**Cordless handheld vacuum cleaner: product brief**

**Who and why**
- For people who clean stairs, sofas and cars, where a floor cleaner is clumsy.
- Bagless and rechargeable, held in one hand. The user can see when it is full.

**Volume and cost**
- 100,000 a year.
- Factory cost of 45 euros at most, with battery and tool, without the adaptor.

**Performance**
- At least 10 kPa of sealed suction at the tool.
- At least 20 minutes at full power from a new battery, and a second, gentler power level.
- Suction stops when the user lets go. Keeping it on takes 10 N at most.
- Fine dust must not be blown back into the room.

**Size and mass**
- 1.4 kg at most with its tool.
- Fits a shelf space 310 mm long, 135 mm wide and 230 mm high with the tool off.

**Emptying and cleaning**
- Dirt container of at least 0.7 L, measured with any inner parts taken out.
- Empties over a dustbin without touching the dirt. Opening takes 5 to 20 N.
- Container and filter come out for cleaning without tools.

**Supplied tool**
- One tool, with nothing to swap, that dusts delicate surfaces and also reaches 25 mm into a gap 15 mm wide.

**Must fit**
- Our 35 mm round tool joint.
- Our 28 V adaptor, with a 5.5 x 2.1 mm plug.
- A later powered floor head: keep a space 16 x 9 mm and 30 mm deep, directly below the tool joint, for its plug. Contacts are not part of this project.

**Use and safety**
- Homes and cars, 5 to 40 °C, dusty.
- People lean on the tool: 25 N at its tip, from above, below or either side, must not break or detach anything.
- IEC 60335-2-2 for the cleaner, IEC 62133-2 for the battery.

## Design

Positions are in mm: x runs from the nozzle to the grip, and z up the bin's axis from its rim.

## What the brief comes down to

The hard targets are suction, running time and mass, because they pull against each other. The worst load is the push at the tool's tip. I size for 30 N, which leaves a margin over the 25 N asked. The tip lies 238 mm ahead of the bin's axis, so a sideways push twists the bin with 30 × 0.238 = 7.1 N m.

## Decisions

**1. The bin stands across the inlet, under the motor.** The alternative is a straight line of inlet, bin, motor and grip. It fits the length if the bin is about 130 mm wide, but its lid would share the front face with the inlet, and dirt would lie along the separator. With an upright bin, the lid is at the bottom and dirt falls out with the tool still fitted. The stack is 208 mm high.

**2. A cyclone comes before the filter.** A plain bin with a filter is cheaper, but all the fluff lands on the pleats. Here a scoop turns the air along the bin's wall. A shroud with 2.8 mm holes on three sides, none facing the inlet, holds back fluff, and a skirt keeps coarse dirt down. A pleated cartridge takes the fine dust. The bin holds π × 48.3² × 102 mm³ below its ledge and 0.05 L above it, 0.8 L in all.

**3. A brushed motor drives a 64 mm fan.** A small brushless motor could spin faster, but it and its drive cost more, and the 45 euros decide against it. The brushed 545 motor takes about 127 W and turns at 39,000 rpm, so the fan's tip runs at π × 0.064 × 650 = 131 m/s. At about half of ρu², that gives 10.3 kPa. The common 100 W winding reaches only 36,000 rpm and 10.3 × (36 / 39)² = 8.8 kPa, which misses the target. With it the fan would need 68 mm. Shaft power rises with the fifth power of diameter, from an estimated 76 W to about 104 W, more than that winding can give. The stronger one costs more, and has to give 76 × (39 / 36)³ = 97 W at the shaft.

**4. Six 18650 cells in series.** They hold 22.2 V × 2.2 Ah = 48.8 Wh, or 23 minutes at 127 W and about 21 after losses. Five would give about 18, which misses the brief. Once a fifth of the capacity has gone, six still give 17. A second string of six would add 270 g and bring the mass to 1.46 kg, over the limit. The current is 127 / 22.2 = 5.7 A, and the cells are rated for 10 A.

**5. The battery sits behind the motor, in the exhaust.** In the foot it would make the foot over 20 mm deeper, where the lid swings open, and would get no cooling air. Here the filtered air passes the motor and then the cells, and leaves through foam pads and 30 holes of 5 mm. At an estimated 8.4 L/s, 127 W warms the air by 13 K at most.

**6. The head hangs on a tongue between two shells.** Battery, trigger switch, board and leads are laid into the left shell, and the right one closes it. The motor housing's 3 mm tongue is held by two screws 48 mm apart. A 30 N push up or down puts 30 × 300 / 48 = 190 N on each, or 22 MPa on 3 × 2.9 mm of PC-ABS. A strut ties the foot to the battery housing, so the grip is part of a closed loop.

**7. The fan's seal sets the head's stiffness.** The fan's neck runs in a groove of the collar with about 0.6 mm on each side, to limit the leak back to the inlet. Four gussets brace the motor's seat to the tongue and to the three screw towers. I estimate that the fan shifts 0.27 mm in its groove under 30 N up or down at the tool, or 15 N from the side. At 25 N from the side that makes 0.27 × 25 / 15 = 0.45 mm, and at 30 N 0.54 mm. With 0.4 mm on each side the fan would rub; 0.6 mm keeps it clear if all runs true, but lets more air leak back.

**8. The bin turns on and locks.** Four lugs on the collar carry it after a 27 degree turn. Ramps lift it, so that 3 mm foam is squeezed to 2 mm on the filter's flange. Friction alone would not hold 7.1 N m, so a sprung button puts a tooth into the bin's rim at a radius of about 51 mm, where it takes 140 N. Its spring gives 7 to 11 N.

**9. The lid has its own latch.** A springy tab of the lid snaps over a hook on the bin, which saves a separate latch and spring. Its lip stands 8 mm clear of the wall for a finger. The lid opens 180 degrees and lies against the sole.

**10. The tool joint is screwed on both sides of its gasket.** Two screws sit below the bore and one inside it, above the flap, so a push up or down doesn't pry the joint open. A silicone flap keeps dirt in when the fan stops. A sprung catch holds the tool. The hollow for the later plug lies under the bore.

**11. The brush slides on the crevice nozzle.** A separate brush would have to be swapped. This one moves back 49 mm and leaves a nozzle 11.5 mm high bare. A peg in a square-walled pocket locks it forward.

**12. A trigger for power, a slider for the level.** The trigger moves 2.2 mm. Its spring gives 0.81 N/mm × 7.8 mm = 6.3 N when pressed, and the microswitch adds a little.

## Making it at 100,000 a year

- **Injection moulding** for all the rigid plastic pieces, since this volume pays for the moulds.
  - ABS V0 for shells, grilles, motor cover and top cap; PC-ABS V0 for motor housing and cell carriers. These surround the battery and motor, so they must not feed a fire. The exhaust pads lie beside the cells, where plain foam could burn on, so they are of flame-retardant foam.
  - ABS for collar, grip back, inlet socket and cover, trigger and slider.
  - Clear PC for bin and lid. The bin's bore widens upward, so one long core draws out.
  - PP for shroud, cone, nozzle and brush collar.
  - Acetal for the bin button and tool catch, which slide and pivot.
  - Glass-filled nylon for the fan, moulded in two pieces so that the blades are open along the axis, then welded.
- **TPE** moulded over the grip back. **Silicone and EPDM**, compression moulded, for filter seal, inlet gasket and motor mount.
- **Die-cut** foam seals, exhaust pads and fish-paper covers.
- **Stamped**, nickel-plated steel links, spot welded to the cells.
- **Coiled** springs for trigger, button and catch. **Two FR4 boards**, machine placed and reflowed.
- **Bought:** motor, cells, switches, filter, pins, bristle tufts and screws. One 2.9 x 13 tapping screw serves 17 places.

## Order of assembly

1. Screw the motor into its housing; press on the welded fan, secure it with a clip and balance it.
2. Fit the motor cover with its slider and switch, then the collar with its button and foam ring.
3. Build the battery and its board between the two carriers, weld the links, add the covers.
4. Lay head, battery, board, microswitch, trigger and grip back in the left shell, with the leads in their notches.
5. Close with the right shell and eight screws; snap in the grilles.
6. Drive the tufts into the brush collar and slide it on the nozzle. Fit inlet cover, socket, this tool, catch, shroud, filter and lid to the bin, in that order.
7. Twist the bin on and test suction and sealing.

## Check against the brief

- **Suction, 10 kPa:** to be tested. About 10.3 kPa at the fan by calculation, a little less at the tool. The margin is so small that only a test can show whether 10 is left there, with the leak through the fan's groove.
- **Running time, 20 min:** to be tested. About 21 min by calculation, too close to count as met until a new battery has been timed. Two power levels: the slider and its switch are there, the controller's firmware is still to be written.
- **Stops on release, 10 N:** the force is met by calculation, about 8 N with the switch; stopping rests on the same firmware and is to be tested.
- **Dust in the exhaust:** to be tested.
- **Mass, 1.4 kg:** met, 1.19 kg.
- **Shelf space:** met, about 274 x 120 x 208 mm.
- **Container, 0.7 L:** met, 0.8 L, and clear, so the dirt shows. Only about 0.3 L lies below the skirt, so it needs emptying well before that.
- **Emptying:** opening force estimated at 12 N, to be tested. The latch is worked from outside, away from the dirt; whether all fluff drops out untouched is to be tried as well.
- **Cleaning without tools:** met, the bin comes off with its button and a 27 degree turn, and the filter lifts out.
- **Gap, 25 mm deep and 15 mm wide:** met, 32 mm from the nozzle's tip to the foremost bristle. Dusting delicate surfaces: to be tested.
- **Tool joint:** met, with 0.2 to 0.3 mm of play.
- **Adaptor:** the foot has an opening for its plug. The socket and the charger belong on the control board but aren't in the model yet; they have to be added, and charging is to be tested once the firmware is written.
- **Floor head's plug:** met, at least 17.9 x 9.9 mm over the 30 mm.
- **25 N at the tip:** to be tested, from the side as from above and below. By calculation the fan keeps clear of its groove, with about 0.15 mm to spare at 25 N from the side. Moulding tolerances and the fan's runout have to fit in that: they must be added up before release, and the gussets stiffened if they don't. The tip gives way by an estimated 32 mm at 30 N and springs back. A 30 N side push may lift one side of the inlet gasket by 0.3 mm while it lasts, and leaves the fan less than 0.1 mm in its groove.
- **5 to 40 °C, dusty:** to be tested. A common switch on the battery board may reach 111 °C in still air of 40 °C, even at 100 W. That is too hot beside the cells, so this one is to have a tenth of the resistance: in the motor's exhaust, 40 + 13 + 71 × 1.27² / 10 = 64 °C. The cells lie in the same air of up to 53 °C, close to the 60 °C that such cells usually allow, and their own heat comes on top. So their temperature is to be measured too, also with a clogged filter, and the battery board must switch off by its two thermistors before 60 °C.
- **Standards:** to be tested, radio noise included.
- **Cost, 45 euros:** not costed yet; parts and labour have to be priced before the moulds are ordered. The brushed motor, standard cells, shared screw and moulded-in latch serve it.

Two more weak spots remain. The latch has no ramp to draw the lid onto its gasket, and the lid bows: about 0.2 mm of squeeze may be left at its sides until suction pulls it home. The lid must be made stiffer for production. The cells are not balanced while charging. One could be overcharged and catch fire, so the battery board has to measure each cell and stop the charge as soon as any single one is full. The others then stay short of full, which costs running time as the cells drift apart.

The model that follows shows both boards without their components. Please release the battery board only with the low-resistance switch, the thermistors' cut-off and the cut-off for each cell on it.

design.py (build123d, millimetres) builds the pieces and their assembly, and ends with product, the parts list, where each made piece names the folder of its shop programs. Its other words: bodies: what moves as one, the first standing still; joins: how the copies of a body hold; joints: a tree, each at 0 in the pose drawn; stops: copies that meet at the end of a range; followers: pushed along until they touch; springs: their two ends; cables: drawn only; order: each copy with the way it comes from, and how far; show: about six seconds of the product at work; stands: false if it is held, hung or bolted down; limbs: a latch, tab or flap that bends as part of its piece; yearly: how many are made in a year; spec: the ratings, loads, sizes and flows of such a product. Part 1 of 2:

FILE: design.py
"""Cordless cyclone vacuum cleaner with crevice brush.

The machine's own frame: z up the bin's axis from its rim, x from the nozzle to the grip."""
from functools import cache
from math import cos, hypot, radians, sin, tan

from build123d import *

CUT, KEEP, ASIDE = Mode.SUBTRACT, Mode.INTERSECT, Mode.PRIVATE
WALL, GAP, DRAFT = 2, 0.2, 0.6
FOAM = 3  # the seals: soft closed-cell sponge, squeezed by 1 at about 30 kPa
TILT = 50

# Head
BAND_R, WAIST_R, HEAD_R, CROWN_R, CAP_R = 53, 48, 60, 46.5, 22
BAND_Z, STEP_Z, WAIST_Z, RIM_Z, CROWN_Z, CAP_Z, TOP_Z = 5.5, 27, 29, 60.5, 78, 80.5, 86.5
SEAM_X = 55.5
TAB_Z, INDEX_X = 12.5, -7.5
COLLAR_TAB = [(-34.5, BAND_Z), (18, BAND_Z), (12, TAB_Z), (-27.5, TAB_Z)]
SLIDER_X, SLIDER_Z, SLIDER_TRAVEL = 45, 79.4, 3
SWITCH_Z, SWITCH_PITCH = 69.5, 15
CAP_HOLE_R = 20
GATE_RIB_Y, GATE_RIB_T = 24.8, 1.6  # the cover's gate stands on this rib, clear of the shell's wall

# Motor and fan: a 545 motor, vented can 36 x 50, shaft 3.175, two M3 holes 25 apart
MOTOR_R, MOTOR_L, MOTOR_Z, SHAFT_D, MOTOR_PITCH = 18, 50, 22, 3.175, 25
MOTOR_VENTS = PolarLocations(MOTOR_PITCH / 2, 4, 45).locations
FAN_R, FAN_Z, FAN_TOP, HUB_Z, EYE_R = 32, 12, 14.8, 4, 13
BLADES, BLADE_R, BLADE_WRAP, INLET_W, EXIT_W = 7, 24, 80, 7.5, 3  # the blades leave at 20 degrees, so the fan takes 97 W at most
NECK_R, NECK_T, NECK_Z, EYE_GAP = 15, 1.3, -1.5, 0.6  # the disc's neck runs in a groove of the collar
FLOOR_Z, HEAD_SCREW_R, COLLAR_POST_Z, COVER_POST_Z = -5.9, 41, 12.5, 62
GUSSET_R, GUSSET_T, GUSSET_H, GUSSET_LOW = MOTOR_R + 1.5, 1.6, 32, 14  # inner edge, root, full height and height beside the motor
PILOT_D, CLEAR_D, BOSS_D, WELL_D, TOWER_D = 2.4, 3.2, 6, 6.2, 9  # for 2.9 tapping screws

# Shells: outlines (x, z, corner radius) on the parting plane and on the flat side, and the half width
HOUSING = ([(20, 5, 5), (164.5, 5, 12), (149.5, 71, 12), (20, 71, 5)],
           [(25, 25, 2), (141, 25, 4), (133, 60, 4), (25, 60, 2)], 32)
LOOP = ([(38, 24, 3), (38, -118, 29), (162, -118, 4), (161, -98, 4), (57.5, -92.5, 16), (59.5, -1, 2), (104, -1, 3), (104, 24, 3)],
        [(47.5, 21, 2), (47.5, -115.5, 21), (149, -115.5, 2), (149, -101, 2), (54, -99.5, 14), (54.5, 15, 2), (92, 15, 2), (92, 21, 2)], 25)
CROWN = [(0, 0), (0.25, 0.04), (0.5, 0.13), (0.7, 0.28), (0.85, 0.48), (0.95, 0.73), (1, 1)]  # share of the width, share of the way to the side outline
SPINE = [(15, 80, 14, 33), (94, 76.5, 9, 24), (110, 69, 6, 14)]  # x, top, half width at the top and at the root
GRIP = [(12, 81, 129, 18), (1, 86, 126, 17), (-10, 90, 127, 16.5), (-22, 93.5, 131, 16.5), (-35, 96.5, 135.5, 16.5), (-48, 99.5, 140, 17),
        (-61, 103, 144.5, 17), (-73, 106, 148, 17), (-84, 107, 151.5, 17.5), (-93, 103, 155, 19.5), (-103, 93, 158, 22.5)]  # z, front, back, half width
GRIP_BACK = [(110.5, -6, 3), (135.5, -84, 25), (143, -95.5, 6), (185, -96.3), (185, -4.6)]
GRIP_PAD = [(121.5, -10), (144.5, -82, 25), (150, -92), (174, -92.5), (174, -9)]
TONGUE_SCREWS, GRIP_SCREWS = [(61, 17), (63, 65)], [(114.5, -40), (126, -76)]
SHELL_SCREWS = [(147, 21), (145, 46), (68, -106), (134, -100)]
TONGUE_T, SCREW_Y = 3, 3.5

# Exhaust grille
GRILLE_EDGE = [(36, 26, 2), (139.5, 26, 4), (132, 59.5, 4), (48, 59.5, 2)]
GRILLE_RIDGE = [(52, 29, 2), (135.5, 29, 2.5), (129.5, 57, 2.5), (58.5, 57, 2)]
GRILLE_FLOOR = [(56.5, 32, 1), (126, 32, 1), (122.5, 54, 1), (63, 54, 1)]
GRILLE_Y, VENT_D, VENT_PITCH, DIMPLE_PITCH = 30, 5, 6.8, 6
VENT_ROWS = [(90.5, 48.5, 3), (92, 42, 4), (93.5, 35.5, 5)]  # first hole's x, z, dimples ahead of it

# Trigger
TRIGGER_X, TRIGGER_Z, TRIGGER_W, TRIGGER_H, TRIGGER_L, TRIGGER_TRAVEL = 86, -18, 14, 18, 14, 2.2
STOP_X = TRIGGER_X + TRIGGER_L + TRIGGER_TRAVEL
MICRO_X, MICRO_PEG_X, MICRO_PITCH, MICRO_W, MICRO_TRAVEL = STOP_X + 2, 4.9, 8.3, 5.3, 1.9  # switches at 0.8; the trigger presses it by 1.5
GUIDES, GUIDE_W, GUIDE_DEPTH = [(113, -3), (119.5, -58), (117, -88)], 4.4, 9.6  # the leads' way down the grip

# Battery of six 18650 cells (18.6 across at most) with its protection board
CELL_D, CELL_L, POCKET_D, CELL_PITCH, PACK_X, PACK_Z = 18.4, 65, 18.6, 19.7, 71, 38.6
TUBE_D, TUBE_L, CARRIER_T, COVER_W, COVER_H, COVER_T = POCKET_D + 2.4, 5.8, 2, 34, 51, 0.25
LINK_W, LINK_T, TAB_L, NTC_X = 7, 0.2, 11.5, PACK_X + 40
PACK_BOARD_Y, PACK_BOARD_L, PACK_BOARD_W, PACK_BOARD_T = (CELL_PITCH + TUBE_D) / 2 + 0.1, CELL_L - 2 * GAP, 32, 1
PACK_PADS = {"GND": (3.5, 11.5), "BAT": (3.5, 6), "OUT_GND": (9, 12.5), "OUT": (18, 12.5), "CHARGE": (13.5, 13.3), "TEMP": (22.5, 13.3),  # where the wires are soldered
             "CELL1": (61, 7.5), "CELL2": (3.5, -7.5), "CELL3": (61, -11), "CELL4": (3.5, -11.5), "CELL5": (61, 11.5),
             "NTC1": (47, 13.5), "NTC1_GND": (50.5, 13.5), "NTC2": (47, -13.5), "NTC2_GND": (50.5, -13.5)}

# The control board in the foot
BOARD_X, BOARD_Z, BOARD_L, BOARD_W, BOARD_T, BOARD_NOTCHES = 75, -113.5, 82, 36, 1.6, (9, 56)
JACK_H, LAMP_X, LAMP_H = 6.5, 66, 2
PADS = {"VM": (45, -13), "MOTOR": (52, -13), "TRIGGER": (28, 14.5), "TRIGGER_GND": (32, 14.5), "SPEED": (37, 14.5), "SPEED_GND": (41, 14.5)}
PLUG = {net: (35 + 3.96 * k, 6.5) for k, net in enumerate(("OUT", "OUT_GND", "CHARGE", "TEMP"))}  # the battery's JST VH plug

# Bin
BIN_R, BIN_FOOT_R, BIN_WALL, CUFF_R, LEDGE_Z, BIN_Z = 51, 50, 2.2, 50, -12.4, -114.5
LUGS, LUG_X, LUG_L, LUG_Z, LUG_H, LUG_R, TWIST = 4, -34.8, 10, -4.6, 2.4, 51.8, 27  # the bayonet
ENTRY = (-15.4, -1.6)  # the groove by which a lug enters
BUTTON_X, BUTTON_W, BUTTON_Z, BUTTON_TRAVEL, TOOTH_R = -7.5, 9, 6.2, 2.4, 52.4  # the bin's lock, on the far side
BUTTON_Y, BUTTON_L, BUTTON_WALL = 43.6, 12.2, 1.4
LID_R, LID_Z, LID_SWING = 51.6, BIN_Z - FOAM + 1, 180
HINGE, HINGE_L = (54.4, -119.2), 20  # so low that the open lid lies flat on the sole
LATCH = [(-50.8, LID_Z - WALL), (-51, -95.5), (-58.6, -89.5), (-59.6, -90.8), (-52.6, -96.3), (-53, LID_Z - WALL)]  # the lid's tab, inner face first
LATCH_W, HOOK_Z, LATCH_SWING = 14, -97.5, 6.5
PIN_D, EAR_Y, EYE = 2, 7.2, 2.6
SHROUD_R, SHROUD_FOOT_R, SKIRT_R, SKIRT_Z, THROAT_R, TIP_Z = 36.5, 34.5, 41.5, -60, 29.5, BIN_Z + 1
SIEVE_D, SIEVE_PITCH, SIEVE_Z = 2.8, 4.6, -17.5
GATE_FLAT_X = CUFF_R - 0.8  # a flat on the shroud's rim keeps the gate's stub off the bin
SHELF_Z, FILTER_Z, FILTER_R, SEAL_R, SEAL_Z, SEAL_T = LEDGE_Z + 1.8, FLOOR_Z - FOAM + 1, 47.7, 45.4, -9.9, 0.9  # the filter's flange and its groove

# Inlet and tool: the 35 mm tool joint of vacuum cleaners
INLET_Z, MOUTH_X, TOOL_R, TOOL_DEPTH, SOCKET_R, STUB_X, PORT_Z = -22.5, -106, 17.5, 34, 19.5, -68, -14.5
SOCKET_END = -BAND_R - 0.5
BOX_Y, BOX_Z = 11, -55.5  # the box for a wand's plug, left without its contacts
INLET_SCREW = (-63, 5, -48)
TOP_SCREW_Z, SPACER_D = INLET_Z + 12.5, 5.4  # the socket's third screw, above the flap and inside the tool's bore
CATCH, CATCH_SWING, SPRING_ARM, SPRING_SEAT = (-93, -1.6), 9.5, 10.5, 0.7
CATCH_PIN_D, CATCH_PIN_L = 1.5, 18  # two diameters below the cheeks' edge
CATCH_UNDER, CATCH_TOP, CATCH_EYE = 2.8, 4.6, 2  # the catch's plate above its pin, and its eye below
KEY_W, KEY_H, KEY_L = 3, 1.1, 30  # the rib under the tool's spigot
FLAP_X, FLAP_T, FLAP_Z, FLAP_SWING = STUB_X + 0.4, 1, INLET_Z + 9, 70  # the non-return flap
FLAP_PORT = [(-11.5, INLET_Z - 13.3, 11), (11.5, INLET_Z - 13.3, 11), (11.5, FLAP_Z - 1.5, 2), (-11.5, FLAP_Z - 1.5, 2)]
COWL_END = -42  # the cover ends in a land, not a feather edge
WINDOW = (-54, -25, 3.2, 6.4)  # x, z, length, height
COWL = [(-81, 18, (21, -1.5, 14), (21, -44, 12)), (-75.5, 18, (25.5, 0.5, 11), (23, -47, 6)), (-34, 0, (35, 1, 13), (26, -49, 5))]  # x, rake, upper and lower corner
TUBE_W, TUBE_H, TAPER_X, TUBE_X, TIP_X, RAKE = 28, 11.5, -25, -44.5, -128, 33
RIB_X, RIB_PITCH, RIB_H, RIBS = -7.8, 3.9, 2.4, 10
SLEEVE_X, PEG_X, BRUSH_TRAVEL, FLANGE_T = -93.5, -101, 49, 5.6
PIVOT_X, ROCKER_W, ROCKER_FRONT, ROCKER_SWING, SLOT = PEG_X - 10.5, 9, 11.3, 7, 1.2  # the brush's lock: a rocker on two torsion bars
PEG_L, PEG_W, PEG_H, BAR_W, BAR_ROOT, BAR_Y, ROOF_Z = 2.4, 5.5, 0.85, 3.2, 2, 8.2, TUBE_H / 2 + 1.3
TUFT_D, TUFT_TIP_D, TUFT_L, TUFT_DEPTH, TUFT_Y, TUFT_Z = 3, 4.4, 12.5, 3.2, 17.6, 9.9

SPRINGS = {"trigger": (0.6, 7, 6, 20, TRIGGER_L + TRIGGER_TRAVEL - 1.8),  # wire, outer diameter, active coils, free and fitted length
           "catch": (0.6, 5.5, 3, 7.8, 4.2 + 2 * SPRING_SEAT),
           "button": (0.6, 5.5, 8, 18.5, BUTTON_L - BUTTON_WALL + BUTTON_TRAVEL)}


# Features that the pieces share
def side(y):
    """The plane of (x, z) outlines at y; it looks toward the left side."""
    return Plane.XZ.offset(-y)


def outline(plane, corners):
    """A closed wire through (u, v) or (u, v, corner radius)."""
    with BuildLine() as line:
        FilletPolyline(*[(c[0], c[1]) for c in corners], radius=[c[2] if len(c) > 2 else 0 for c in corners], close=True)
    return plane * line.wire()


def rect(u0, u1, v0, v1, r=0):
    return [(u0, v0, r), (u1, v0, r), (u1, v1, r), (u0, v1, r)]


def inset(corners, d):
    """An anticlockwise outline moved inward by d."""
    out = []
    for a, b, c in zip(corners[-1:] + corners[:-1], corners, corners[1:] + corners[:1]):
        p, q = (Vector(m[1] - n[1], n[0] - m[0]).normalized() for m, n in ((a, b), (b, c)))
        move, r = (p + q) * (d / (1 + p.dot(q))), b[2] if len(b) > 2 else 0
        out.append((b[0] + move.X, b[1] + move.Y, r and max(r - (d if p.cross(q).Z > 0 else -d), 0.5)))
    return out


def blend(wires, mode=Mode.ADD, ruled=True):
    return add(Solid.make_loft(wires, ruled), mode=mode)


def pad(plane, corners, depth, draft=DRAFT, mode=Mode.ADD):
    """Extrudes an outline; it narrows by the draft as it goes, or widens if that is negative."""
    if not draft:
        return add(Solid.extrude(Face(outline(plane, corners)), plane.z_dir * depth), mode=mode)
    return blend([outline(plane, corners), outline(plane.offset(depth), inset(corners, abs(depth) * tan(radians(draft))))], mode)


def peg(base, way, d, length, draft=DRAFT, mode=Mode.ADD):
    """A round post or hole of diameter d at its base."""
    plane, end = Plane(base, z_dir=way), d / 2 - length * tan(radians(draft))
    return add(Solid.make_cone(d / 2, end, length, plane) if draft else Solid.make_cylinder(d / 2, length, plane), mode=mode)


def turn(corners, mode=Mode.ADD, axis=Axis.Z):
    """Revolves (r, z) about z, or (x, r) about an axis along x."""
    return add(Solid.revolve(Face(outline(Plane.XZ.shift_origin((0, 0, axis.position.Z)), corners)), 360, axis), mode=mode)


def both(half):
    return half + half.mirror(Plane.XZ)


def ring(inner, outer, thickness):
    with BuildPart() as part:
        with BuildSketch():
            Circle(outer)
            if inner:
                Circle(inner, mode=CUT)
        extrude(amount=thickness)
    return part.part


UP, DOWN, FORE, AFT, LEFT, RIGHT = (0, 0, 1), (0, 0, -1), (-1, 0, 0), (1, 0, 0), (0, -1, 0), (0, 1, 0)
INLET = Axis((0, 0, INLET_Z), AFT)
COLLAR_SCREWS, COVER_SCREWS = (PolarLocations(HEAD_SCREW_R, 3, start).locations for start in (0, 60))


# The left halves of the bodies that make up the shells, each moved in by wall
def crown(middle, flat, half, wall):
    pairs = list(zip(inset(middle, wall), inset(flat, 0.6 * wall)))
    return Solid.make_loft([outline(side((wall - half) * t), [[a + (b - a) * f for a, b in zip(p, q)] for p, q in pairs]) for t, f in CROWN])


@cache
def spine(wall):
    return Solid.make_loft([outline(Plane.YZ.offset(x), [(0, 62 - wall / 4), (0, top - wall), (wall / 2 - crest, top - wall - 0.4, 5 - wall), (1.8 * wall - root, 62 - wall / 4)])
                            for x, top, crest, root in SPINE], True)


@cache
def grip(wall):
    wires = []
    for above, (z, *row), below in zip(GRIP[:1] + GRIP, GRIP, GRIP[1:] + GRIP[-1:]):
        front, back, half = (v + way * wall * hypot(1, (a - b) / (above[0] - below[0])) for v, way, a, b in zip(row, (1, -1, -1), above[1:], below[1:]))
        arc = Edge.make_ellipse((back - front) / 2, half, Plane.XY.shift_origin(((front + back) / 2, 0, 0)).offset(z), 180, 360)
        wires.append(Wire([arc, Edge.make_line(arc @ 1, arc @ 0)]))
    return Solid.make_loft(wires)


@cache
def bodies(wall):
    return crown(*HOUSING, wall), spine(wall), crown(*LOOP, wall), grip(wall)


@cache
def handle(wall):
    return bodies(wall)[0].fuse(*bodies(wall)[1:])


def lap(outer, inner, depth):
    """The band of the parting face between two depths in the wall, raised toward the right shell or sunk into it."""
    a, b = (Sketch() + [face for body in bodies(wall) for face in body.faces().group_by(Axis.Y)[-1]] for wall in (outer, inner))
    return [Solid.extrude(face, (0, depth, 0)) for face in (a - b).faces()]


@cache
def head_room():
    """What the shells leave free for the head and the bin."""
    with BuildPart() as part:
        turn([(0, -125), (58, -125), (58, BIN_Z + 4.6), (BIN_FOOT_R + 0.9, BIN_Z + 4.6), (BAND_R + 0.3, -22), (BAND_R + GAP, STEP_Z + GAP), (WAIST_R + 0.3, WAIST_Z + GAP), (HEAD_R + 0.4, RIM_Z), (0, RIM_Z)])
        pad(Plane.XY.offset(RIM_Z - 0.1), rect(0, SEAM_X + GAP, -45, 45), 25)
    return part.part


@cache
def shell_ribs():
    """Ribs of either shell, drawn on the left and long enough to reach its wall."""
    top, bottom, end = TRIGGER_Z + TRIGGER_H / 2 + GAP, TRIGGER_Z - TRIGGER_H / 2 - GAP, CARRIER_T + COVER_T + GAP
    with BuildPart() as part:
        for x, z in TONGUE_SCREWS:  # gussets of the two posts that carry the head
            pad(side(-9), rect(x - 6.3, x + 6.3, z - 0.6, z + 0.6), 24, -DRAFT)
        for z in (PACK_Z - 24, PACK_Z + 24):  # the battery's cradles
            for x in (PACK_X + 3, PACK_X + CELL_L - 3):
                pad(side(-12.5), rect(x - 0.5, x + 0.5, *sorted((z, z + (z - PACK_Z) / 2))), 21, -DRAFT)
            for x0, x1 in ((PACK_X - 10, PACK_X + 7), (PACK_X + CELL_L - 7, PACK_X + CELL_L + 8)):
                pad(side(-12), rect(x0, x1, z - 0.5, z + 0.5), 22, -DRAFT)
        for z in (PACK_Z - CELL_PITCH, PACK_Z + CELL_PITCH):
            peg((PACK_X - end, -CELL_PITCH / 2, z), AFT, TUBE_D + 0.1, CELL_L + 2 * end, 0, CUT)
        for z in (top + 0.05, bottom - 1.25):  # the trigger's guides and its stop
            pad(side(0), rect(TRIGGER_X, TRIGGER_X + TRIGGER_L - 1.6, z, z + 1.2), 20, -DRAFT)
        pad(side(-TRIGGER_W / 2 - GAP), rect(TRIGGER_X, STOP_X + 1, TRIGGER_Z - 0.6, TRIGGER_Z + 0.6), 12, -DRAFT)
        pad(side(0), rect(STOP_X, MICRO_X - 0.1, bottom - 2, top + 2), 20, -DRAFT)
        peg((STOP_X - 1, 0, TRIGGER_Z), AFT, 4.4, 4, 0, CUT)
        for z in (TRIGGER_Z - MICRO_PITCH / 2, TRIGGER_Z + MICRO_PITCH / 2):
            peg((MICRO_X + MICRO_PEG_X, -MICRO_W / 2 - 0.05, z), LEFT, 5, 16, -DRAFT)
            peg((MICRO_X + MICRO_PEG_X, -MICRO_W / 2, z), LEFT, 2.8, 9, mode=CUT)
        for z in (top - 1, bottom + 1):  # slots for the trigger's blades
            pad(side(1), rect(STOP_X - 1, MICRO_X + 0.5, z - 1, z + 1), 4.3, mode=CUT)
        for x in BOARD_NOTCHES:
            pad(side(4 - BOARD_W / 2), rect(BOARD_X + x - 0.6, BOARD_X + x + 0.6, BOARD_Z - 6, BOARD_Z + 5), 12, -DRAFT)
        pad(side(1.9 - BOARD_W / 2), rect(BOARD_X, BOARD_X + BOARD_L, BOARD_Z, BOARD_Z + BOARD_T + GAP), -3, -8, CUT)
        for x, z in GUIDES:
            pad(side(0), rect(x - 5.5, x + 5.5, z - 0.6, z + 0.6), 20, -DRAFT)
        pad(side(0), rect(44, 62, -6, -4.8), 27, -DRAFT)  # bulkheads at both ends of the strut
        pad(side(0), rect(58.5, 59.7, -120, -80), 27, -DRAFT)
    return part.part


def shell_openings():
    """What is cut from the shells' rims: for the head, the trigger and a 5.5 x 2.1 charging plug."""
    with BuildPart() as part:
        add(head_room())
        pad(side(2), rect(TRIGGER_X - 2, TRIGGER_X + TRIGGER_L, TRIGGER_Z - TRIGGER_H / 2 - 0.25, TRIGGER_Z + TRIGGER_H / 2 + 0.25), TRIGGER_W / 2 + GAP + 2)
        peg((BOARD_X + BOARD_L, 0, BOARD_Z + BOARD_T + JACK_H), AFT, 11, 8, 0)
    return part.part


def screw_faces():
    return [(x, z, TONGUE_T / 2) for x, z in TONGUE_SCREWS + GRIP_SCREWS] + [(x, z, 0) for x, z in SHELL_SCREWS]


def screw_wells():
    with BuildPart() as part:
        for x, z, y in screw_faces():
            peg((x, -SCREW_Y, z), LEFT, WELL_D, 32, -DRAFT)
    return part.part

def shell(right):
    """Either shell, drawn on the left."""
    with BuildPart() as posts:
        add(shell_ribs())
        for x, z, y in screw_faces():
            peg((x, -y, z), LEFT, TOWER_D if right else BOSS_D, 32, -DRAFT)
            peg((x, -y, z), LEFT, CLEAR_D if right else PILOT_D, SCREW_Y if right else 24, mode=CUT)
        for x, z in [] if right else GUIDES:  # the leads are pressed into these notches, which the right shell's ribs close
            pad(side(0), rect(x - GUIDE_W / 2, x + GUIDE_W / 2, z - 2, z + 2), GUIDE_DEPTH, mode=CUT)
    with BuildPart() as part:
        add(handle(0))
        add(handle(WALL) - posts.part, mode=CUT)
        if right:
            add(lap(1, 2.4, -1.7), mode=CUT)
            add(screw_wells(), mode=CUT)
            peg((BOARD_X + LAMP_X, -BOARD_W / 2, BOARD_Z + BOARD_T + LAMP_H), LEFT, 3.2, 10, 0, CUT)
        else:
            add(lap(1.1, WALL, 1.5))
        add(shell_openings(), mode=CUT)
        pad(side(2), inset(GRIP_BACK, -0.3), 30, mode=CUT)
        pad(side(2 - GRILLE_Y), inset(GRILLE_RIDGE, -0.1), 6, 0, CUT)
    return part.part

def make_left_shell():
    return shell(False)


def make_right_shell():
    return shell(True).mirror(Plane.XZ)


@cache
def grip_skin():
    """The grip back with its pad, as the second mould holds it."""
    with BuildPart() as lugs:
        for x, z in GRIP_SCREWS:
            pad(Plane.YZ.offset(x - 4), rect(-TONGUE_T / 2 + 0.1, TONGUE_T / 2 - 0.1, z - 4, z + 4), 32, -DRAFT)
            peg((x, -3, z), RIGHT, CLEAR_D, 6, 0, CUT)
        add(both(grip(1.9)), mode=KEEP)
    with BuildPart() as part:
        add(both(grip(0)))
        pad(side(30), GRIP_BACK, 60, 0, KEEP)
        add(both(grip(2.6)), mode=CUT)
        rays = [Axis((180, y, -16 - 5 * k - 2.5 * (y % 2)), FORE) for y in (-8, -3, 3, 8) for k in range(14)]
        with Locations([point + normal * 0.6 for point, normal in (part.part.find_intersection_points(ray)[0] for ray in rays)]):
            Sphere(1, mode=CUT)
        add(lugs.part)
    return part.part


@cache
def pad_room():
    with BuildPart() as part:
        pad(side(29), GRIP_PAD, 58, 0)
        add(both(grip(1.2)), mode=CUT)
    return part.part


def make_grip_back():
    with BuildPart() as part:
        add(grip_skin())
        add(pad_room(), mode=CUT)
    return part.part


def make_grip_pad():
    with BuildPart() as part:
        add(grip_skin())
        add(pad_room(), mode=KEEP)
    return part.part


def grille_dish():
    return Solid.make_loft([outline(side(-HOUSING[2]), GRILLE_RIDGE), outline(side(1.2 - HOUSING[2]), inset(GRILLE_RIDGE, 0.02)), outline(side(1.8 - GRILLE_Y), inset(GRILLE_FLOOR, -2.8))], True)


@cache
def make_left_grille():
    face = -HOUSING[2]
    with BuildPart() as part:
        blend([outline(side(face), GRILLE_EDGE), outline(side(face - 0.9), inset(GRILLE_EDGE, 0.1)), outline(side(face - 2), inset(GRILLE_RIDGE, -0.5))])
        add(grille_dish())
        blend([outline(side(face - 2), GRILLE_RIDGE), outline(side(-GRILLE_Y), GRILLE_FLOOR)], CUT)
        for x, z, dimples in VENT_ROWS:
            with Locations([(x + k * VENT_PITCH, 0, z) for k in range(5)]):
                peg((0, 2 - GRILLE_Y, 0), LEFT, VENT_D, 2.2, -3, CUT)
            for k in range(dimples):
                peg((x - VENT_PITCH - k * DIMPLE_PITCH, 0.6 - GRILLE_Y, z), LEFT, 2.2 - 0.3 * k, 0.8, -40, CUT)
        for z, way in ((GRILLE_FLOOR[0][1] - 3, -1), (GRILLE_FLOOR[2][1] + 3, 1)):  # barbs
            for x in (84, 112):
                pad(Plane.YZ.offset(x), [(face + WALL + 0.1, z - way), (face + WALL + 0.1, z + 0.55 * way), (face + WALL + 0.6, z + 0.55 * way), (1.8 - GRILLE_Y, z - 0.2 * way), (1.8 - GRILLE_Y, z - way)], 6, 0)
        add(head_room(), mode=CUT)
    return part.part


def make_right_grille():
    return make_left_grille().mirror(Plane.XZ)


def make_exhaust_pad():
    with BuildPart() as part:
        pad(Plane.XY, rect(-21, 21, -12, 12, 3), 2, 0)
    return part.part


# Head
FAN_ROOM = [(0, 0), (BAND_R - 1.9, 0), (BAND_R - 2.2, STEP_Z - 1.6), (WAIST_R - 1, WAIST_Z - 2.5), (23, WAIST_Z - 2.5), (21, MOTOR_Z - WALL), (0, MOTOR_Z - WALL)]
MOTOR_ROOM = [(0, MOTOR_Z), (19.3, MOTOR_Z), (21.3, WAIST_Z - 0.5), (WAIST_R - 2.3, WAIST_Z - 0.5), (HEAD_R - 2.1, RIM_Z), (HEAD_R - 2, 75), (0, 75)]
HEAD_SKIN = [(0, BAND_Z), (BAND_R, BAND_Z), (BAND_R, STEP_Z, 1), (WAIST_R, WAIST_Z), (HEAD_R, RIM_Z - 0.5), (HEAD_R, RIM_Z), (HEAD_R - 1.1, RIM_Z), (HEAD_R - 1.1, RIM_Z + 1.5), (0, RIM_Z + 1.5)]


def make_motor_housing():
    seat, low, top = Plane.XY.offset(MOTOR_Z), MOTOR_Z + GUSSET_LOW, MOTOR_Z + GUSSET_H
    with BuildPart() as gussets:  # they brace the motor's seat on the tongue and the towers, and so keep the fan clear of its seal
        pad(seat, rect(GUSSET_R, HEAD_R, -GUSSET_T / 2, GUSSET_T / 2), GUSSET_H, 0.5)
        with Locations(COVER_SCREWS):
            pad(seat, rect(GUSSET_R - HEAD_SCREW_R, 0, -GUSSET_T / 2, GUSSET_T / 2), GUSSET_H, 0.5)
        turn([(0, low), (GUSSET_R, low), (HEAD_SCREW_R - TOWER_D, top), (0, top)], CUT)
    with BuildPart() as room:
        turn(MOTOR_ROOM)
        add(gussets.part, mode=CUT)
    with BuildPart() as part:
        turn(HEAD_SKIN)
        pad(side(60), inset(COLLAR_TAB, -0.1), 120, 0, CUT)
        for y in (2.5, -26):  # exhaust ports into the shells
            pad(Plane.XY.offset(32), rect(36, 70, y, y + 23.5), 35, -DRAFT, CUT)
        (x0, z0), (x1, z1) = TONGUE_SCREWS
        pad(side(TONGUE_T / 2), [(45, z0 - 5), (x0 + 4.5, z0 - 5, 4), (x1 + 4.5, z1 + 4.5, 4), (x1 - 4, z1 + 4.5, 4), (x1 - 4, RIM_Z), (45, RIM_Z)], TONGUE_T, 0)
        for x, z in TONGUE_SCREWS:
            peg((x, -3, z), RIGHT, CLEAR_D, 6, 0, CUT)
        turn(FAN_ROOM, CUT)
        add(room.part, mode=CUT)
        with PolarLocations(30, 6, 30):  # most air rises along the can
            peg((0, 0, STEP_Z - 1), UP, 13, 3, 0, CUT)
        with Locations(MOTOR_VENTS):  # the rest is driven through the motor
            peg((0, 0, MOTOR_Z), DOWN, 7, WALL, 0, CUT)
        peg((0, 0, MOTOR_Z), DOWN, 13.05, WALL, 0, CUT)
        with GridLocations(0, MOTOR_PITCH, 1, 2):
            peg((0, 0, MOTOR_Z), DOWN, 3.4, WALL, 0, CUT)
        with Locations(COLLAR_SCREWS):
            peg((0, 0, COLLAR_POST_Z), UP, BOSS_D, STEP_Z - COLLAR_POST_Z, -DRAFT)
            peg((0, 0, COLLAR_POST_Z), UP, PILOT_D, 14, mode=CUT)
        with Locations(COVER_SCREWS):
            peg((0, 0, COVER_POST_Z), DOWN, TOWER_D, COVER_POST_Z - STEP_Z, -DRAFT)
            peg((0, 0, COVER_POST_Z - WALL), DOWN, WELL_D, 36, -DRAFT, CUT)
            peg((0, 0, COVER_POST_Z), DOWN, CLEAR_D, WALL, 0, CUT)
    return part.part


def dome(wall):
    """The motor cover's outside, moved in by wall."""
    with BuildPart() as part:
        turn([(0, RIM_Z - wall), (HEAD_R - 1.05 * wall, RIM_Z - wall), (HEAD_R - 0.1 - 1.05 * wall, RIM_Z + 2.5 - 0.3 * wall), (CROWN_R - 0.45 * wall, CROWN_Z - wall, 3 - wall),
              (28.5 - 0.7 * wall, CROWN_Z - wall), (26.5 - 0.7 * wall, CAP_Z - wall), (0, CAP_Z - wall)])
        add([both(body) for body in bodies(wall)[:2]])
    return part.part


def make_motor_cover():
    with BuildPart() as posts:
        turn([(MOTOR_R + 3, 63), (MOTOR_R + 4.4, 63), (MOTOR_R + 4.7, CAP_Z), (MOTOR_R + 2.7, CAP_Z)])
        pad(Plane.XY.offset(62), rect(15, 25, -4, 4), 15.5, mode=CUT)
        pad(Plane.XY.offset(RIM_Z), rect(SEAM_X - 5, SEAM_X + 1, GATE_RIB_Y - GATE_RIB_T / 2, GATE_RIB_Y + GATE_RIB_T / 2), 8, -DRAFT)
        with Locations(COVER_SCREWS):
            peg((0, 0, COVER_POST_Z), UP, BOSS_D, 16, -DRAFT)
            peg((0, 0, COVER_POST_Z), UP, PILOT_D, 16, mode=CUT)
        with Locations((SLIDER_X, 0, SWITCH_Z)), GridLocations(SWITCH_PITCH, 0, 2, 1):
            peg((0, 0, 0), UP, 4.6, 9, -DRAFT)
            peg((0, 0, 0), UP, 1.75, 9, mode=CUT)
    with BuildPart() as part:
        add(dome(0))
        pad(Plane.XY.offset(CROWN_Z - 0.5), rect(SLIDER_X - 10, SLIDER_X + 9.5, -5, 5, 3), SLIDER_Z - CROWN_Z + 0.5, 10)
        pad(Plane.XY.offset(RIM_Z), rect(-70, SEAM_X, -70, 70), 25, mode=KEEP)
        add(dome(WALL) - posts.part, mode=CUT)
        peg((0, 0, RIM_Z), UP, 2 * HEAD_R - 2, 1.6, 0, CUT)
        peg((0, 0, CAP_Z - WALL), UP, 2 * CAP_HOLE_R, WALL, -1, CUT)
        pad(Plane.XY.offset(75), rect(SLIDER_X - 5, SLIDER_X + 5, -3.25, 3.25, 1), 5, 0, CUT)
    return part.part


CAP_ROOM = [(0, 70), (CAP_HOLE_R - 1.4, 70), (CAP_HOLE_R - 1.6, TOP_Z - 2, 2), (0, TOP_Z - 2)]


def make_top_cap():
    neck, under = CAP_HOLE_R - 0.1, CAP_Z - WALL - 0.1
    with BuildPart() as part:
        turn([(0, TOP_Z), (CAP_R - 1.5, TOP_Z, 3), (CAP_R, CAP_Z), (neck, CAP_Z), (neck, under), (neck + 0.45, under), (neck + 0.45, under - 0.5), (neck - 0.2, under - 1.8), (0, under - 1.8)])
        turn(CAP_ROOM, CUT)
    return part.part


COLLAR_ROOM = [(0, FLOOR_Z + WALL), (CUFF_R - WALL, FLOOR_Z + WALL, 1), (CUFF_R - 1.9, 1), (BAND_R - 3.7, 3), (BAND_R - 3.6, 8), (BAND_R - 2.2, 8), (BAND_R - 2.1, 14), (0, 14)]


def make_collar():
    low, back, stop = LUG_Z - LUG_H / 2, BUTTON_Y - BUTTON_TRAVEL, BUTTON_Y + BUTTON_WALL
    with BuildPart() as tabs:
        pad(side(60), COLLAR_TAB, 120, 0)
        peg((0, 0, BAND_Z), UP, 2 * BAND_R - 0.2, 8, mode=KEEP)
    with BuildPart() as lugs:
        with PolarLocations(0, LUGS):
            pad(side(-32), rect(LUG_X, LUG_X + LUG_L, low, low + LUG_H, 0.6), 16)
        turn([(0, low), (CUFF_R - 1.6, low), (LUG_R, low + 1.4), (LUG_R, 0), (0, 0)], KEEP)
    with BuildPart() as box:  # the bin button's
        pad(Plane.XY.offset(FLOOR_Z + 1), rect(BUTTON_X - 7.8, BUTTON_X + 7.8, back - 1.8, 52), 14.5)
        peg((0, 0, FLOOR_Z + 1.5), UP, 2 * CUFF_R - 0.4, 20, mode=KEEP)
    with BuildPart() as part:
        turn([(0, FLOOR_Z), (CUFF_R - 1.5, FLOOR_Z), (CUFF_R, FLOOR_Z + 1.5), (CUFF_R + 0.1, 0), (BAND_R, 0), (BAND_R - 0.1, BAND_Z), (BAND_R - 2.3, BAND_Z), (BAND_R - 2.3, 8), (0, 8)])
        with PolarLocations(BAND_R - 2.3, 4, 45):  # crush ribs centre it on the fan
            peg((0, 0, BAND_Z), UP, 0.7, 2.4, 2)
        add([tabs.part, lugs.part])
        pad(Plane.XY, rect(INDEX_X - 1, INDEX_X + 1, -BAND_R, -BAND_R + 2, 0.5), 7)
        turn(COLLAR_ROOM, CUT)
        add(box.part)
        pad(Plane.XY.offset(FLOOR_Z + WALL), rect(BUTTON_X - 6, BUTTON_X + 6, back, stop), 20, -0.5, CUT)
        pad(Plane.XY.offset(FLOOR_Z + WALL), rect(BUTTON_X - BUTTON_W / 2 - 0.1, BUTTON_X + BUTTON_W / 2 + 0.1, stop - 1, 60), 20, -0.5, CUT)
        peg((0, 0, FLOOR_Z + WALL), UP, 2 * (NECK_R + NECK_T + EYE_GAP + 1.5), 6.2)  # the fan's inlet, its seal and its finger guard
        peg((0, 0, FLOOR_Z + WALL), UP, 2 * (NECK_R + NECK_T + EYE_GAP), 7, -DRAFT, CUT)
        peg((0, 0, FLOOR_Z + WALL), UP, 2 * (NECK_R - EYE_GAP) + 0.1, 6.2)
        peg((0, 0, FLOOR_Z), UP, 2 * EYE_R, 9, -DRAFT, CUT)
        with PolarLocations(0, 3):
            pad(Plane.XY.offset(FLOOR_Z), rect(-EYE_R - 0.5, EYE_R + 0.5, -0.75, 0.75), WALL, 0)
        with Locations(COLLAR_SCREWS):
            peg((0, 0, COLLAR_POST_Z), DOWN, TOWER_D, COLLAR_POST_Z - FLOOR_Z - 1, -DRAFT)
            peg((0, 0, COLLAR_POST_Z - WALL), DOWN, WELL_D, 20, -DRAFT, CUT)
            peg((0, 0, COLLAR_POST_Z), DOWN, CLEAR_D, WALL, 0, CUT)
    return part.part


def make_bin_button():
    """Its tooth stands in a notch of the bin's rim until the pad above is pressed."""
    x0, x1, low, floor = BUTTON_X - BUTTON_W / 2, BUTTON_X + BUTTON_W / 2, FLOOR_Z + WALL + 0.15, BUTTON_Y + BUTTON_L - BUTTON_WALL
    with BuildPart() as part:
        pad(side(BUTTON_Y), rect(x0, x1, low, TAB_Z - GAP, 0.5), -BUTTON_L)
        fillet(part.faces().sort_by(Axis.Y)[-1].edges(), 0.3)
        turn([(TOOTH_R, -5), (60, -5), (60, 0.4), (TOOTH_R, 0.3)], CUT)
        pad(side(BUTTON_Y), rect(x0 - 1.3, x1 + 1.3, low, 9), -BUTTON_WALL, 0)
        pad(side(BUTTON_Y), inset(rect(x0, x1, low, TAB_Z - GAP), BUTTON_WALL), -5.5, mode=CUT)
        pad(side(BUTTON_Y), inset(rect(x0, x1, 0.3, TAB_Z - GAP), BUTTON_WALL), BUTTON_Y - floor, mode=CUT)
        peg((BUTTON_X, floor, BUTTON_Z), LEFT, 3.6, 8)
    return part.part


def make_speed_slider():
    with BuildPart() as part:
        pad(Plane.XY.offset(-3.5), rect(-3.2, 3.2, -3, 3, 1), 4.7)
        with GridLocations(2.2, 0, 3, 1):
            pad(Plane.XY.offset(1.2), rect(-0.5, 0.5, -2.2, 2.2), 0.7, 10)
        pad(Plane.XY.offset(-3.5), rect(-3.2, 3.2, -5.5, 5.5, 1), -2.5)  # wings that keep it under the cover
        pad(Plane.XY.offset(-6), rect(-1.47, 1.47, -1.47, 1.47), 3, 0, CUT)
        pad(Plane.XY.offset(-3), rect(-1.4, 1.4, -1.4, 1.4), 2.8, 0, CUT)
    return part.part


# Fan
RIDGE = 0.3  # drawn as laid together: welding melts the ridges, and the disc comes down on the blades
FAN_CONE = [(NECK_R + 0.1, FAN_Z - INLET_W - RIDGE), (FAN_R - 1, FAN_Z - EXIT_W - RIDGE)]


def blades(thickness, depth):
    with BuildPart() as part:
        with BuildSketch(Plane.XY.offset(FAN_Z)):
            with BuildLine(mode=ASIDE) as blade:
                RadiusArc((NECK_R, 0), Vector(FAN_R - 0.8, 0).rotate(Axis.Z, BLADE_WRAP), -BLADE_R)
            with PolarLocations(0, BLADES):
                SlotArc(blade.wire(), thickness)
        extrude(amount=-depth, taper=DRAFT)
    return part.part


def make_impeller():
    (r0, z0), (r1, z1) = FAN_CONE
    with BuildPart() as ridges:
        add(blades(0.6, INLET_W + 1))
        turn([*FAN_CONE, (r1, FAN_Z), (r0, FAN_Z)], KEEP)
    with BuildPart() as part:
        add(blades(1.4, INLET_W))
        turn([(r0, 0), (FAN_R + 1, 0), (FAN_R + 1, z1 - 0.8), (r1, z1 - 0.8), (r1, z1 + RIDGE), (r0, z0 + RIDGE)], CUT)  # the blades' tips centre the disc
        add(ridges.part)
        turn([(0, HUB_Z), (3.4, HUB_Z), (3.6, FAN_Z, 2), (FAN_R, FAN_Z), (FAN_R, FAN_Z + 1.6), (3.6, FAN_Z + 1.6), (3.4, FAN_TOP), (0, FAN_TOP)])
        turn([(FAN_R - 5, FAN_Z + 1), (FAN_R - 2, FAN_Z + 1), (FAN_R - 2.4, FAN_TOP), (FAN_R - 4.6, FAN_TOP)])  # the land that the balancing machine mills
        with BuildSketch(Plane.XY.offset(HUB_Z)):
            Circle((SHAFT_D - 0.03) / 2)
            with Locations((1.7, 0)):
                Rectangle(1, 4, mode=CUT)
        extrude(amount=12, mode=CUT)
    return part.part


def make_impeller_disc():
    (r0, z0), (r1, z1) = FAN_CONE
    with BuildPart() as part:
        turn([(r0, z0), (NECK_R, NECK_Z), (NECK_R + NECK_T, NECK_Z), (r0 + NECK_T, z0 - 1), (r1, z1 - 1.3), (r1, z1)])
    return part.part


def make_motor():
    with BuildPart() as part:
        turn([(0, -4), (6.5, -4), (6.5, 0), (MOTOR_R, 0, 1), (MOTOR_R, MOTOR_L, 1), (5, MOTOR_L), (5, MOTOR_L + 4), (0, MOTOR_L + 4)])
        peg((0, 0, -4), UP, SHAFT_D + 0.05, MOTOR_L + 6, 0, CUT)
        with GridLocations(0, MOTOR_PITCH, 1, 2):
            peg((0, 0, 0), UP, 3, 6, 0, CUT)
        with Locations(MOTOR_VENTS):  # air enters at the face, passes the armature and leaves by slots beside the brushes
            peg((0, 0, 0), UP, 6, MOTOR_L - 11, 0, CUT)
            pad(Plane.YZ, rect(-4, 4, MOTOR_L - 16, MOTOR_L - 10, 1.5), MOTOR_R - MOTOR_PITCH / 2, 0, CUT)
        with Locations((9, 0, MOTOR_L + 2.5)), GridLocations(0, 14, 1, 2):
            Box(3, 0.5, 5)
    return part.part


def make_motor_shaft():
    with BuildPart() as part:
        peg((0, 0, 2 - MOTOR_Z), UP, SHAFT_D, MOTOR_Z + MOTOR_L, 0)
        pad(Plane.XY.offset(2 - MOTOR_Z), rect(1.2, 3, -2, 2), FAN_TOP - 2, 0, CUT)
    return part.part


def make_fan_clip():
    return ring(SHAFT_D / 2 - 0.01, 4.75, 0.3)


def make_motor_mount():
    with BuildPart() as part:
        turn([(MOTOR_R - 0.2, -8), (MOTOR_R + 3.3, -8), (MOTOR_R + 3.3, 2, 1.5), (MOTOR_R - 3, 2), (MOTOR_R - 3, 0), (MOTOR_R - 0.2, 0)])
    return part.part


# Trigger and switches
def make_trigger():
    y, z = TRIGGER_W / 2, TRIGGER_H / 2
    with BuildPart() as part:
        pad(Plane.YZ.offset(TRIGGER_L - 1.5), rect(-y, y, -z, z, 2.5), 1.5 - TRIGGER_L)
        fillet(part.faces().sort_by(Axis.X)[0].edges(), 2)
        pad(Plane.YZ.offset(TRIGGER_L), rect(2.5 - y, y - 2.5, -z - 1.6, z + 1.6, 1), -1.5, 0)
        pad(Plane.YZ.offset(TRIGGER_L), rect(-y, y, -z, z, 2.5), -1.5, 0)
        pad(Plane.YZ.offset(TRIGGER_L), rect(1.6 - y, y - 1.6, 1.6 - z, z - 1.6, 1), 1.8 - TRIGGER_L, mode=CUT)
        peg((1.8, 0, 0), AFT, 3.6, TRIGGER_L - 0.2)
        for middle in (z - 0.8, 0.8 - z):  # blades that lengthen its guide
            pad(Plane.YZ.offset(TRIGGER_L), rect(-3, 3, middle - 0.8, middle + 0.8), 5)
    return part.part


def make_microswitch():
    with BuildPart() as part:
        pad(Plane.YZ, rect(-MICRO_W / 2, MICRO_W / 2, -6.65, 6.65), 6.5, 0)
        peg((0, 0, 0), AFT, 2.1, 2 + MICRO_TRAVEL, 0, CUT)
        for z in (-MICRO_PITCH / 2, MICRO_PITCH / 2):
            peg((MICRO_PEG_X, -MICRO_W / 2, z), LEFT, 2.6, 5, 0)
        with Locations([(8, 0, z) for z in (-5, 5)]):
            Box(3, 1, 0.5)
    return part.part


def make_plunger():
    with BuildPart() as part:
        peg((-MICRO_TRAVEL, 0, 0), AFT, 2, 2 + MICRO_TRAVEL, 0)
    return part.part


def make_slide_switch():
    with BuildPart() as part:
        pad(Plane.XY, rect(-5, 5, -2.8, 2.8), -5.5, 0)
        pad(Plane.XY, rect(-9.8, 9.8, -2.8, 2.8, 1), -0.5, 0)
        pad(Plane.XY, rect(-3, 3, -1.55, 1.55), -2, 0, CUT)
        with GridLocations(SWITCH_PITCH, 0, 2, 1):
            peg((0, 0, 0), DOWN, 2.4, 1, 0, CUT)
        with Locations((0, 0, -7)), GridLocations(6, 0, 2, 1):
            Box(0.5, 1.5, 3)
    return part.part


def make_switch_lever():
    with BuildPart() as part:
        pad(Plane.XY.offset(-2), rect(-1.5, 1.5, -1.5, 1.5), SLIDER_Z - SWITCH_Z - 1, 0)
    return part.part

# Battery and board
def make_cell():
    with BuildPart() as part:
        peg((0, 0, 0), UP, CELL_D, CELL_L - 1.2, 0)
        chamfer(part.edges().filter_by(GeomType.CIRCLE), 0.4)
        peg((0, 0, CELL_L), DOWN, 6.6, 1.2, 0)
    return part.part

def make_cell_carrier():
    """Six tubes keep the cells apart, the outer four open toward the shells' rims; the links lie in the window, and two corners hold the board."""
    u, v, edge = (CELL_PITCH + LINK_W) / 2 + 0.4, CELL_PITCH + LINK_W / 2 + 0.4, PACK_BOARD_W / 2
    with BuildPart() as part:
        with GridLocations(CELL_PITCH, CELL_PITCH, 2, 3):
            peg((0, 0, -CARRIER_T), UP, TUBE_D, CARRIER_T + TUBE_L, 1)
        pad(Plane.XY.offset(-CARRIER_T), rect(-u - 2, u + 2, -v - 2, v + 2, 4), CARRIER_T, 0)
        for s in (-1, 1):
            pad(Plane.XY.offset(-CARRIER_T), rect(u + 2, PACK_BOARD_Y + PACK_BOARD_T + 1.4, *sorted((s * (edge - 1.5), s * (edge + 1.4)))), CARRIER_T + TUBE_L - 1)
        pad(Plane.XY, rect(PACK_BOARD_Y, PACK_BOARD_Y + PACK_BOARD_T + 0.15, -edge - 0.1, edge + 0.1), TUBE_L, -DRAFT, CUT)
        with GridLocations(CELL_PITCH, CELL_PITCH, 2, 3):
            peg((0, 0, 0), UP, POCKET_D, TUBE_L, -DRAFT, CUT)
        with GridLocations(CELL_PITCH, 2 * CELL_PITCH + POCKET_D, 2, 2):
            pad(Plane.XY, rect(-5.5, 5.5, -3, 3), TUBE_L, -1, CUT)
        pad(Plane.XY.offset(-CARRIER_T), rect(-30, 30, -CELL_PITCH - 8.9, CELL_PITCH + 8.9), CARRIER_T + TUBE_L, 0, KEEP)
        pad(Plane.XY, rect(-u, u, -v, v, 1.5), -CARRIER_T, -1, CUT)
        with GridLocations(0, CELL_PITCH, 1, 2):
            pad(Plane.XY, rect(u - 1, u + 8, -2.6, 2.6), -CARRIER_T, -1, CUT)
    return part.part


def make_pack_cover():
    """Fish paper over the links."""
    with BuildPart() as part:
        pad(Plane.XY, rect(-COVER_W / 2, COVER_W / 2, -COVER_H / 2, COVER_H / 2, 3), COVER_T, 0)
    return part.part


def make_pack_board():
    with BuildPart() as part:
        pad(Plane.XY, rect(0, PACK_BOARD_L, -PACK_BOARD_W / 2, PACK_BOARD_W / 2, 0.5), PACK_BOARD_T, 0)
        with Locations(list(PACK_PADS.values())[:4]):
            Hole(0.8)
    return part.part


def make_cell_link():
    with BuildPart() as part:
        with BuildSketch():
            RectangleRounded(CELL_PITCH + LINK_W, LINK_W, 1.5)
            with GridLocations(CELL_PITCH, 0, 2, 1):
                SlotOverall(4, 0.8, mode=CUT)
            Circle(0.6, mode=CUT)
        extrude(amount=LINK_T)
    return part.part


def make_end_tab():
    with BuildPart() as part:
        with BuildSketch():
            with Locations(((TAB_L - LINK_W) / 2, 0)):
                RectangleRounded(TAB_L, LINK_W, 1.5)
            SlotOverall(4, 0.8, mode=CUT)
            with Locations((TAB_L - 6, 0)):
                Circle(0.8, mode=CUT)
        extrude(amount=LINK_T)
    return part.part


def make_thermistor():
    with BuildPart() as part:
        pad(Plane.XY, rect(-4, 4, -1.5, 1.5, 1), 1.2, 0)
    return part.part


def board_outline():
    y = BOARD_W / 2
    edge = [(0, -y, 1), *[p for x in BOARD_NOTCHES for p in ((x - 0.8, -y), (x - 0.8, 2 - y, 0.5), (x + 0.8, 2 - y, 0.5), (x + 0.8, -y))], (BOARD_L - 5, -y), (BOARD_L, 5 - y)]
    return edge + [(u, -v, *r) for u, v, *r in edge[::-1]]


def make_board():
    with BuildPart() as part:
        pad(Plane.XY, board_outline(), BOARD_T, 0)
        with Locations(list(PADS.values())[:2]):
            Hole(0.8)
    return part.part


# Bin
BIN_SKIN = [(0, BIN_Z), (BIN_FOOT_R, BIN_Z), (BIN_R, -13), (BAND_R, -11), (BAND_R, -GAP), (0, -GAP)]
BIN_BORE = [(0, BIN_Z - 1), (BIN_FOOT_R - BIN_WALL, BIN_Z - 1), (BIN_R - BIN_WALL, LEDGE_Z), (CUFF_R, LEDGE_Z), (CUFF_R + 0.06, -7), (CUFF_R + 0.45, -6.2), (CUFF_R + 0.52, -1), (CUFF_R + 2, 0.5), (CUFF_R + 2, 1), (0, 1)]


def bin_room():
    """The bore, the flared grooves by which the lugs enter, the notches for the button's tooth, and the one that keys the shroud."""
    (a, b), low, x0, x1 = ENTRY, LUG_Z - LUG_H / 2 - 0.3, BUTTON_X - BUTTON_W / 2 - 0.15, BUTTON_X + BUTTON_W / 2 + 0.15
    with BuildPart() as notches:  # the tooth enters by the second, whose ramp presses it in as the bin turns
        pad(Plane.XY.offset(1), rect(x0, x1, 44, 55), FLOOR_Z + WALL - 1.3, 0)
        pad(Plane.XY.offset(1).rotated((0, 0, TWIST)), [(x0 - 1, 44), (x1 + 7, 44), (x1 + 7, CUFF_R), (x1 + 1, TOOTH_R), (x1 + 1, 55), (x0 - 1, 55)], FLOOR_Z + WALL - 1.3, 0)
        peg((0, 0, 1), DOWN, 2 * BAND_R, 8, 0, KEEP)
    with BuildPart() as part:
        with PolarLocations(0, LUGS):
            pad(side(-40), [(a, low), (b, low), (b, -1.4), (b + 2.4, 1), (a - 2.4, 1), (a, -1.4)], 15, 0)
        peg((0, 0, 1), DOWN, 2 * LUG_R + 0.5, 8, mode=KEEP)
        turn(BIN_BORE)
        add(notches.part)
        pad(Plane.XY.offset(LEDGE_Z), rect(GAP - CUFF_R, -45, -1.2, 1.2), PORT_Z - LEDGE_Z, 0)
    return part.part


def make_bin():
    (hx, hz), (sx, sy, sz), (wx, wz, wl, wh) = HINGE, INLET_SCREW, WINDOW
    low, land = LUG_Z - LUG_H / 2 - 0.3, LUG_Z + LUG_H / 2 - 0.1
    with BuildPart() as port:
        peg((STUB_X, 0, INLET_Z), AFT, 2 * TOOL_R - 4.6, 26)
        peg((0, 0, PORT_Z), UP, 2 * BIN_R + 2, 15, 0, CUT)
        pad(Plane.YZ.offset(STUB_X), rect(-BOSS_D / 2, BOSS_D / 2, TOP_SCREW_Z - BOSS_D / 2, 0, 2.5), 17, -DRAFT, CUT)  # the top screw's boss
        peg((STUB_X, 0, TOP_SCREW_Z), AFT, PILOT_D + 0.2, 14, 0.5)
    with BuildPart() as arm:  # snap arm for the inlet cover
        pad(Plane.YZ.offset(-42), rect(-24.7, -23.5, wz - wh / 2 + 0.1, wz + wh / 2 - 0.1), wx + 42 - wl / 2 + 0.2)
        pad(Plane.XY.offset(wz - 2.5), [(wx + wl / 2 - 0.1, -24), (wx + wl / 2 - 0.1, -26.5), (wx + wl / 2 - 0.7, -26.5), (wx - wl / 2 + 0.2, -24.5), (wx - wl / 2 + 0.2, -24)], 5, 0)
    with BuildPart() as ear:
        pad(side(-EAR_Y), [(48, BIN_Z + 4.2), (48, BIN_Z), (hx - EYE, BIN_Z), (hx - EYE, hz - EYE, 2.4), (hx + EYE, hz - EYE, 2.4), (hx + EYE, hz + 2, 2), (hx - EYE, BIN_Z + 4.2)], HINGE_L / 2 - EAR_Y + GAP, 0)
        peg((hx, 0, hz), LEFT, PIN_D - 0.01, HINGE_L, 0, CUT)
    with BuildPart() as part:
        turn(BIN_SKIN)
        peg((STUB_X, 0, INLET_Z), AFT, 2 * TOOL_R - 0.4, 24, -DRAFT)
        peg((SOCKET_END + 0.1, 0, INLET_Z), AFT, 2 * SOCKET_R - 1, 9, -DRAFT)  # the socket's rim bears on this shoulder when the tool is pushed aside
        add(both(arm.part))
        with GridLocations(0, 2 * sy, 1, 2):
            peg((sx, 0, sz), AFT, BOSS_D + 1, 14, -DRAFT)
            peg((sx, 0, sz), AFT, PILOT_D + 0.2, 12, 0.5, CUT)
        pad(side(1.8), [(-49.5, HOOK_Z - 0.05), (-52, HOOK_Z - 0.05), (-52.3, HOOK_Z - 0.35), (-52.3, HOOK_Z - 1), (-49.5, HOOK_Z - 5.6)], 3.6, 0)
        add(both(ear.part))
        add(bin_room(), mode=CUT)
        add(port.part, mode=CUT)
        with PolarLocations(0, LUGS):  # each window's ramp draws the bin up against the rim gasket, and ends in a level land; open to the outside
            pad(side(-32), [(LUG_X, low, 0.6), (ENTRY[0] + 1.5, low, 0.6), (ENTRY[0] + 1.5, land + 1.1, 0.6), (LUG_X + LUG_L + 1, land), (LUG_X, land, 0.6)], 23, -DRAFT, CUT)
    return part.part
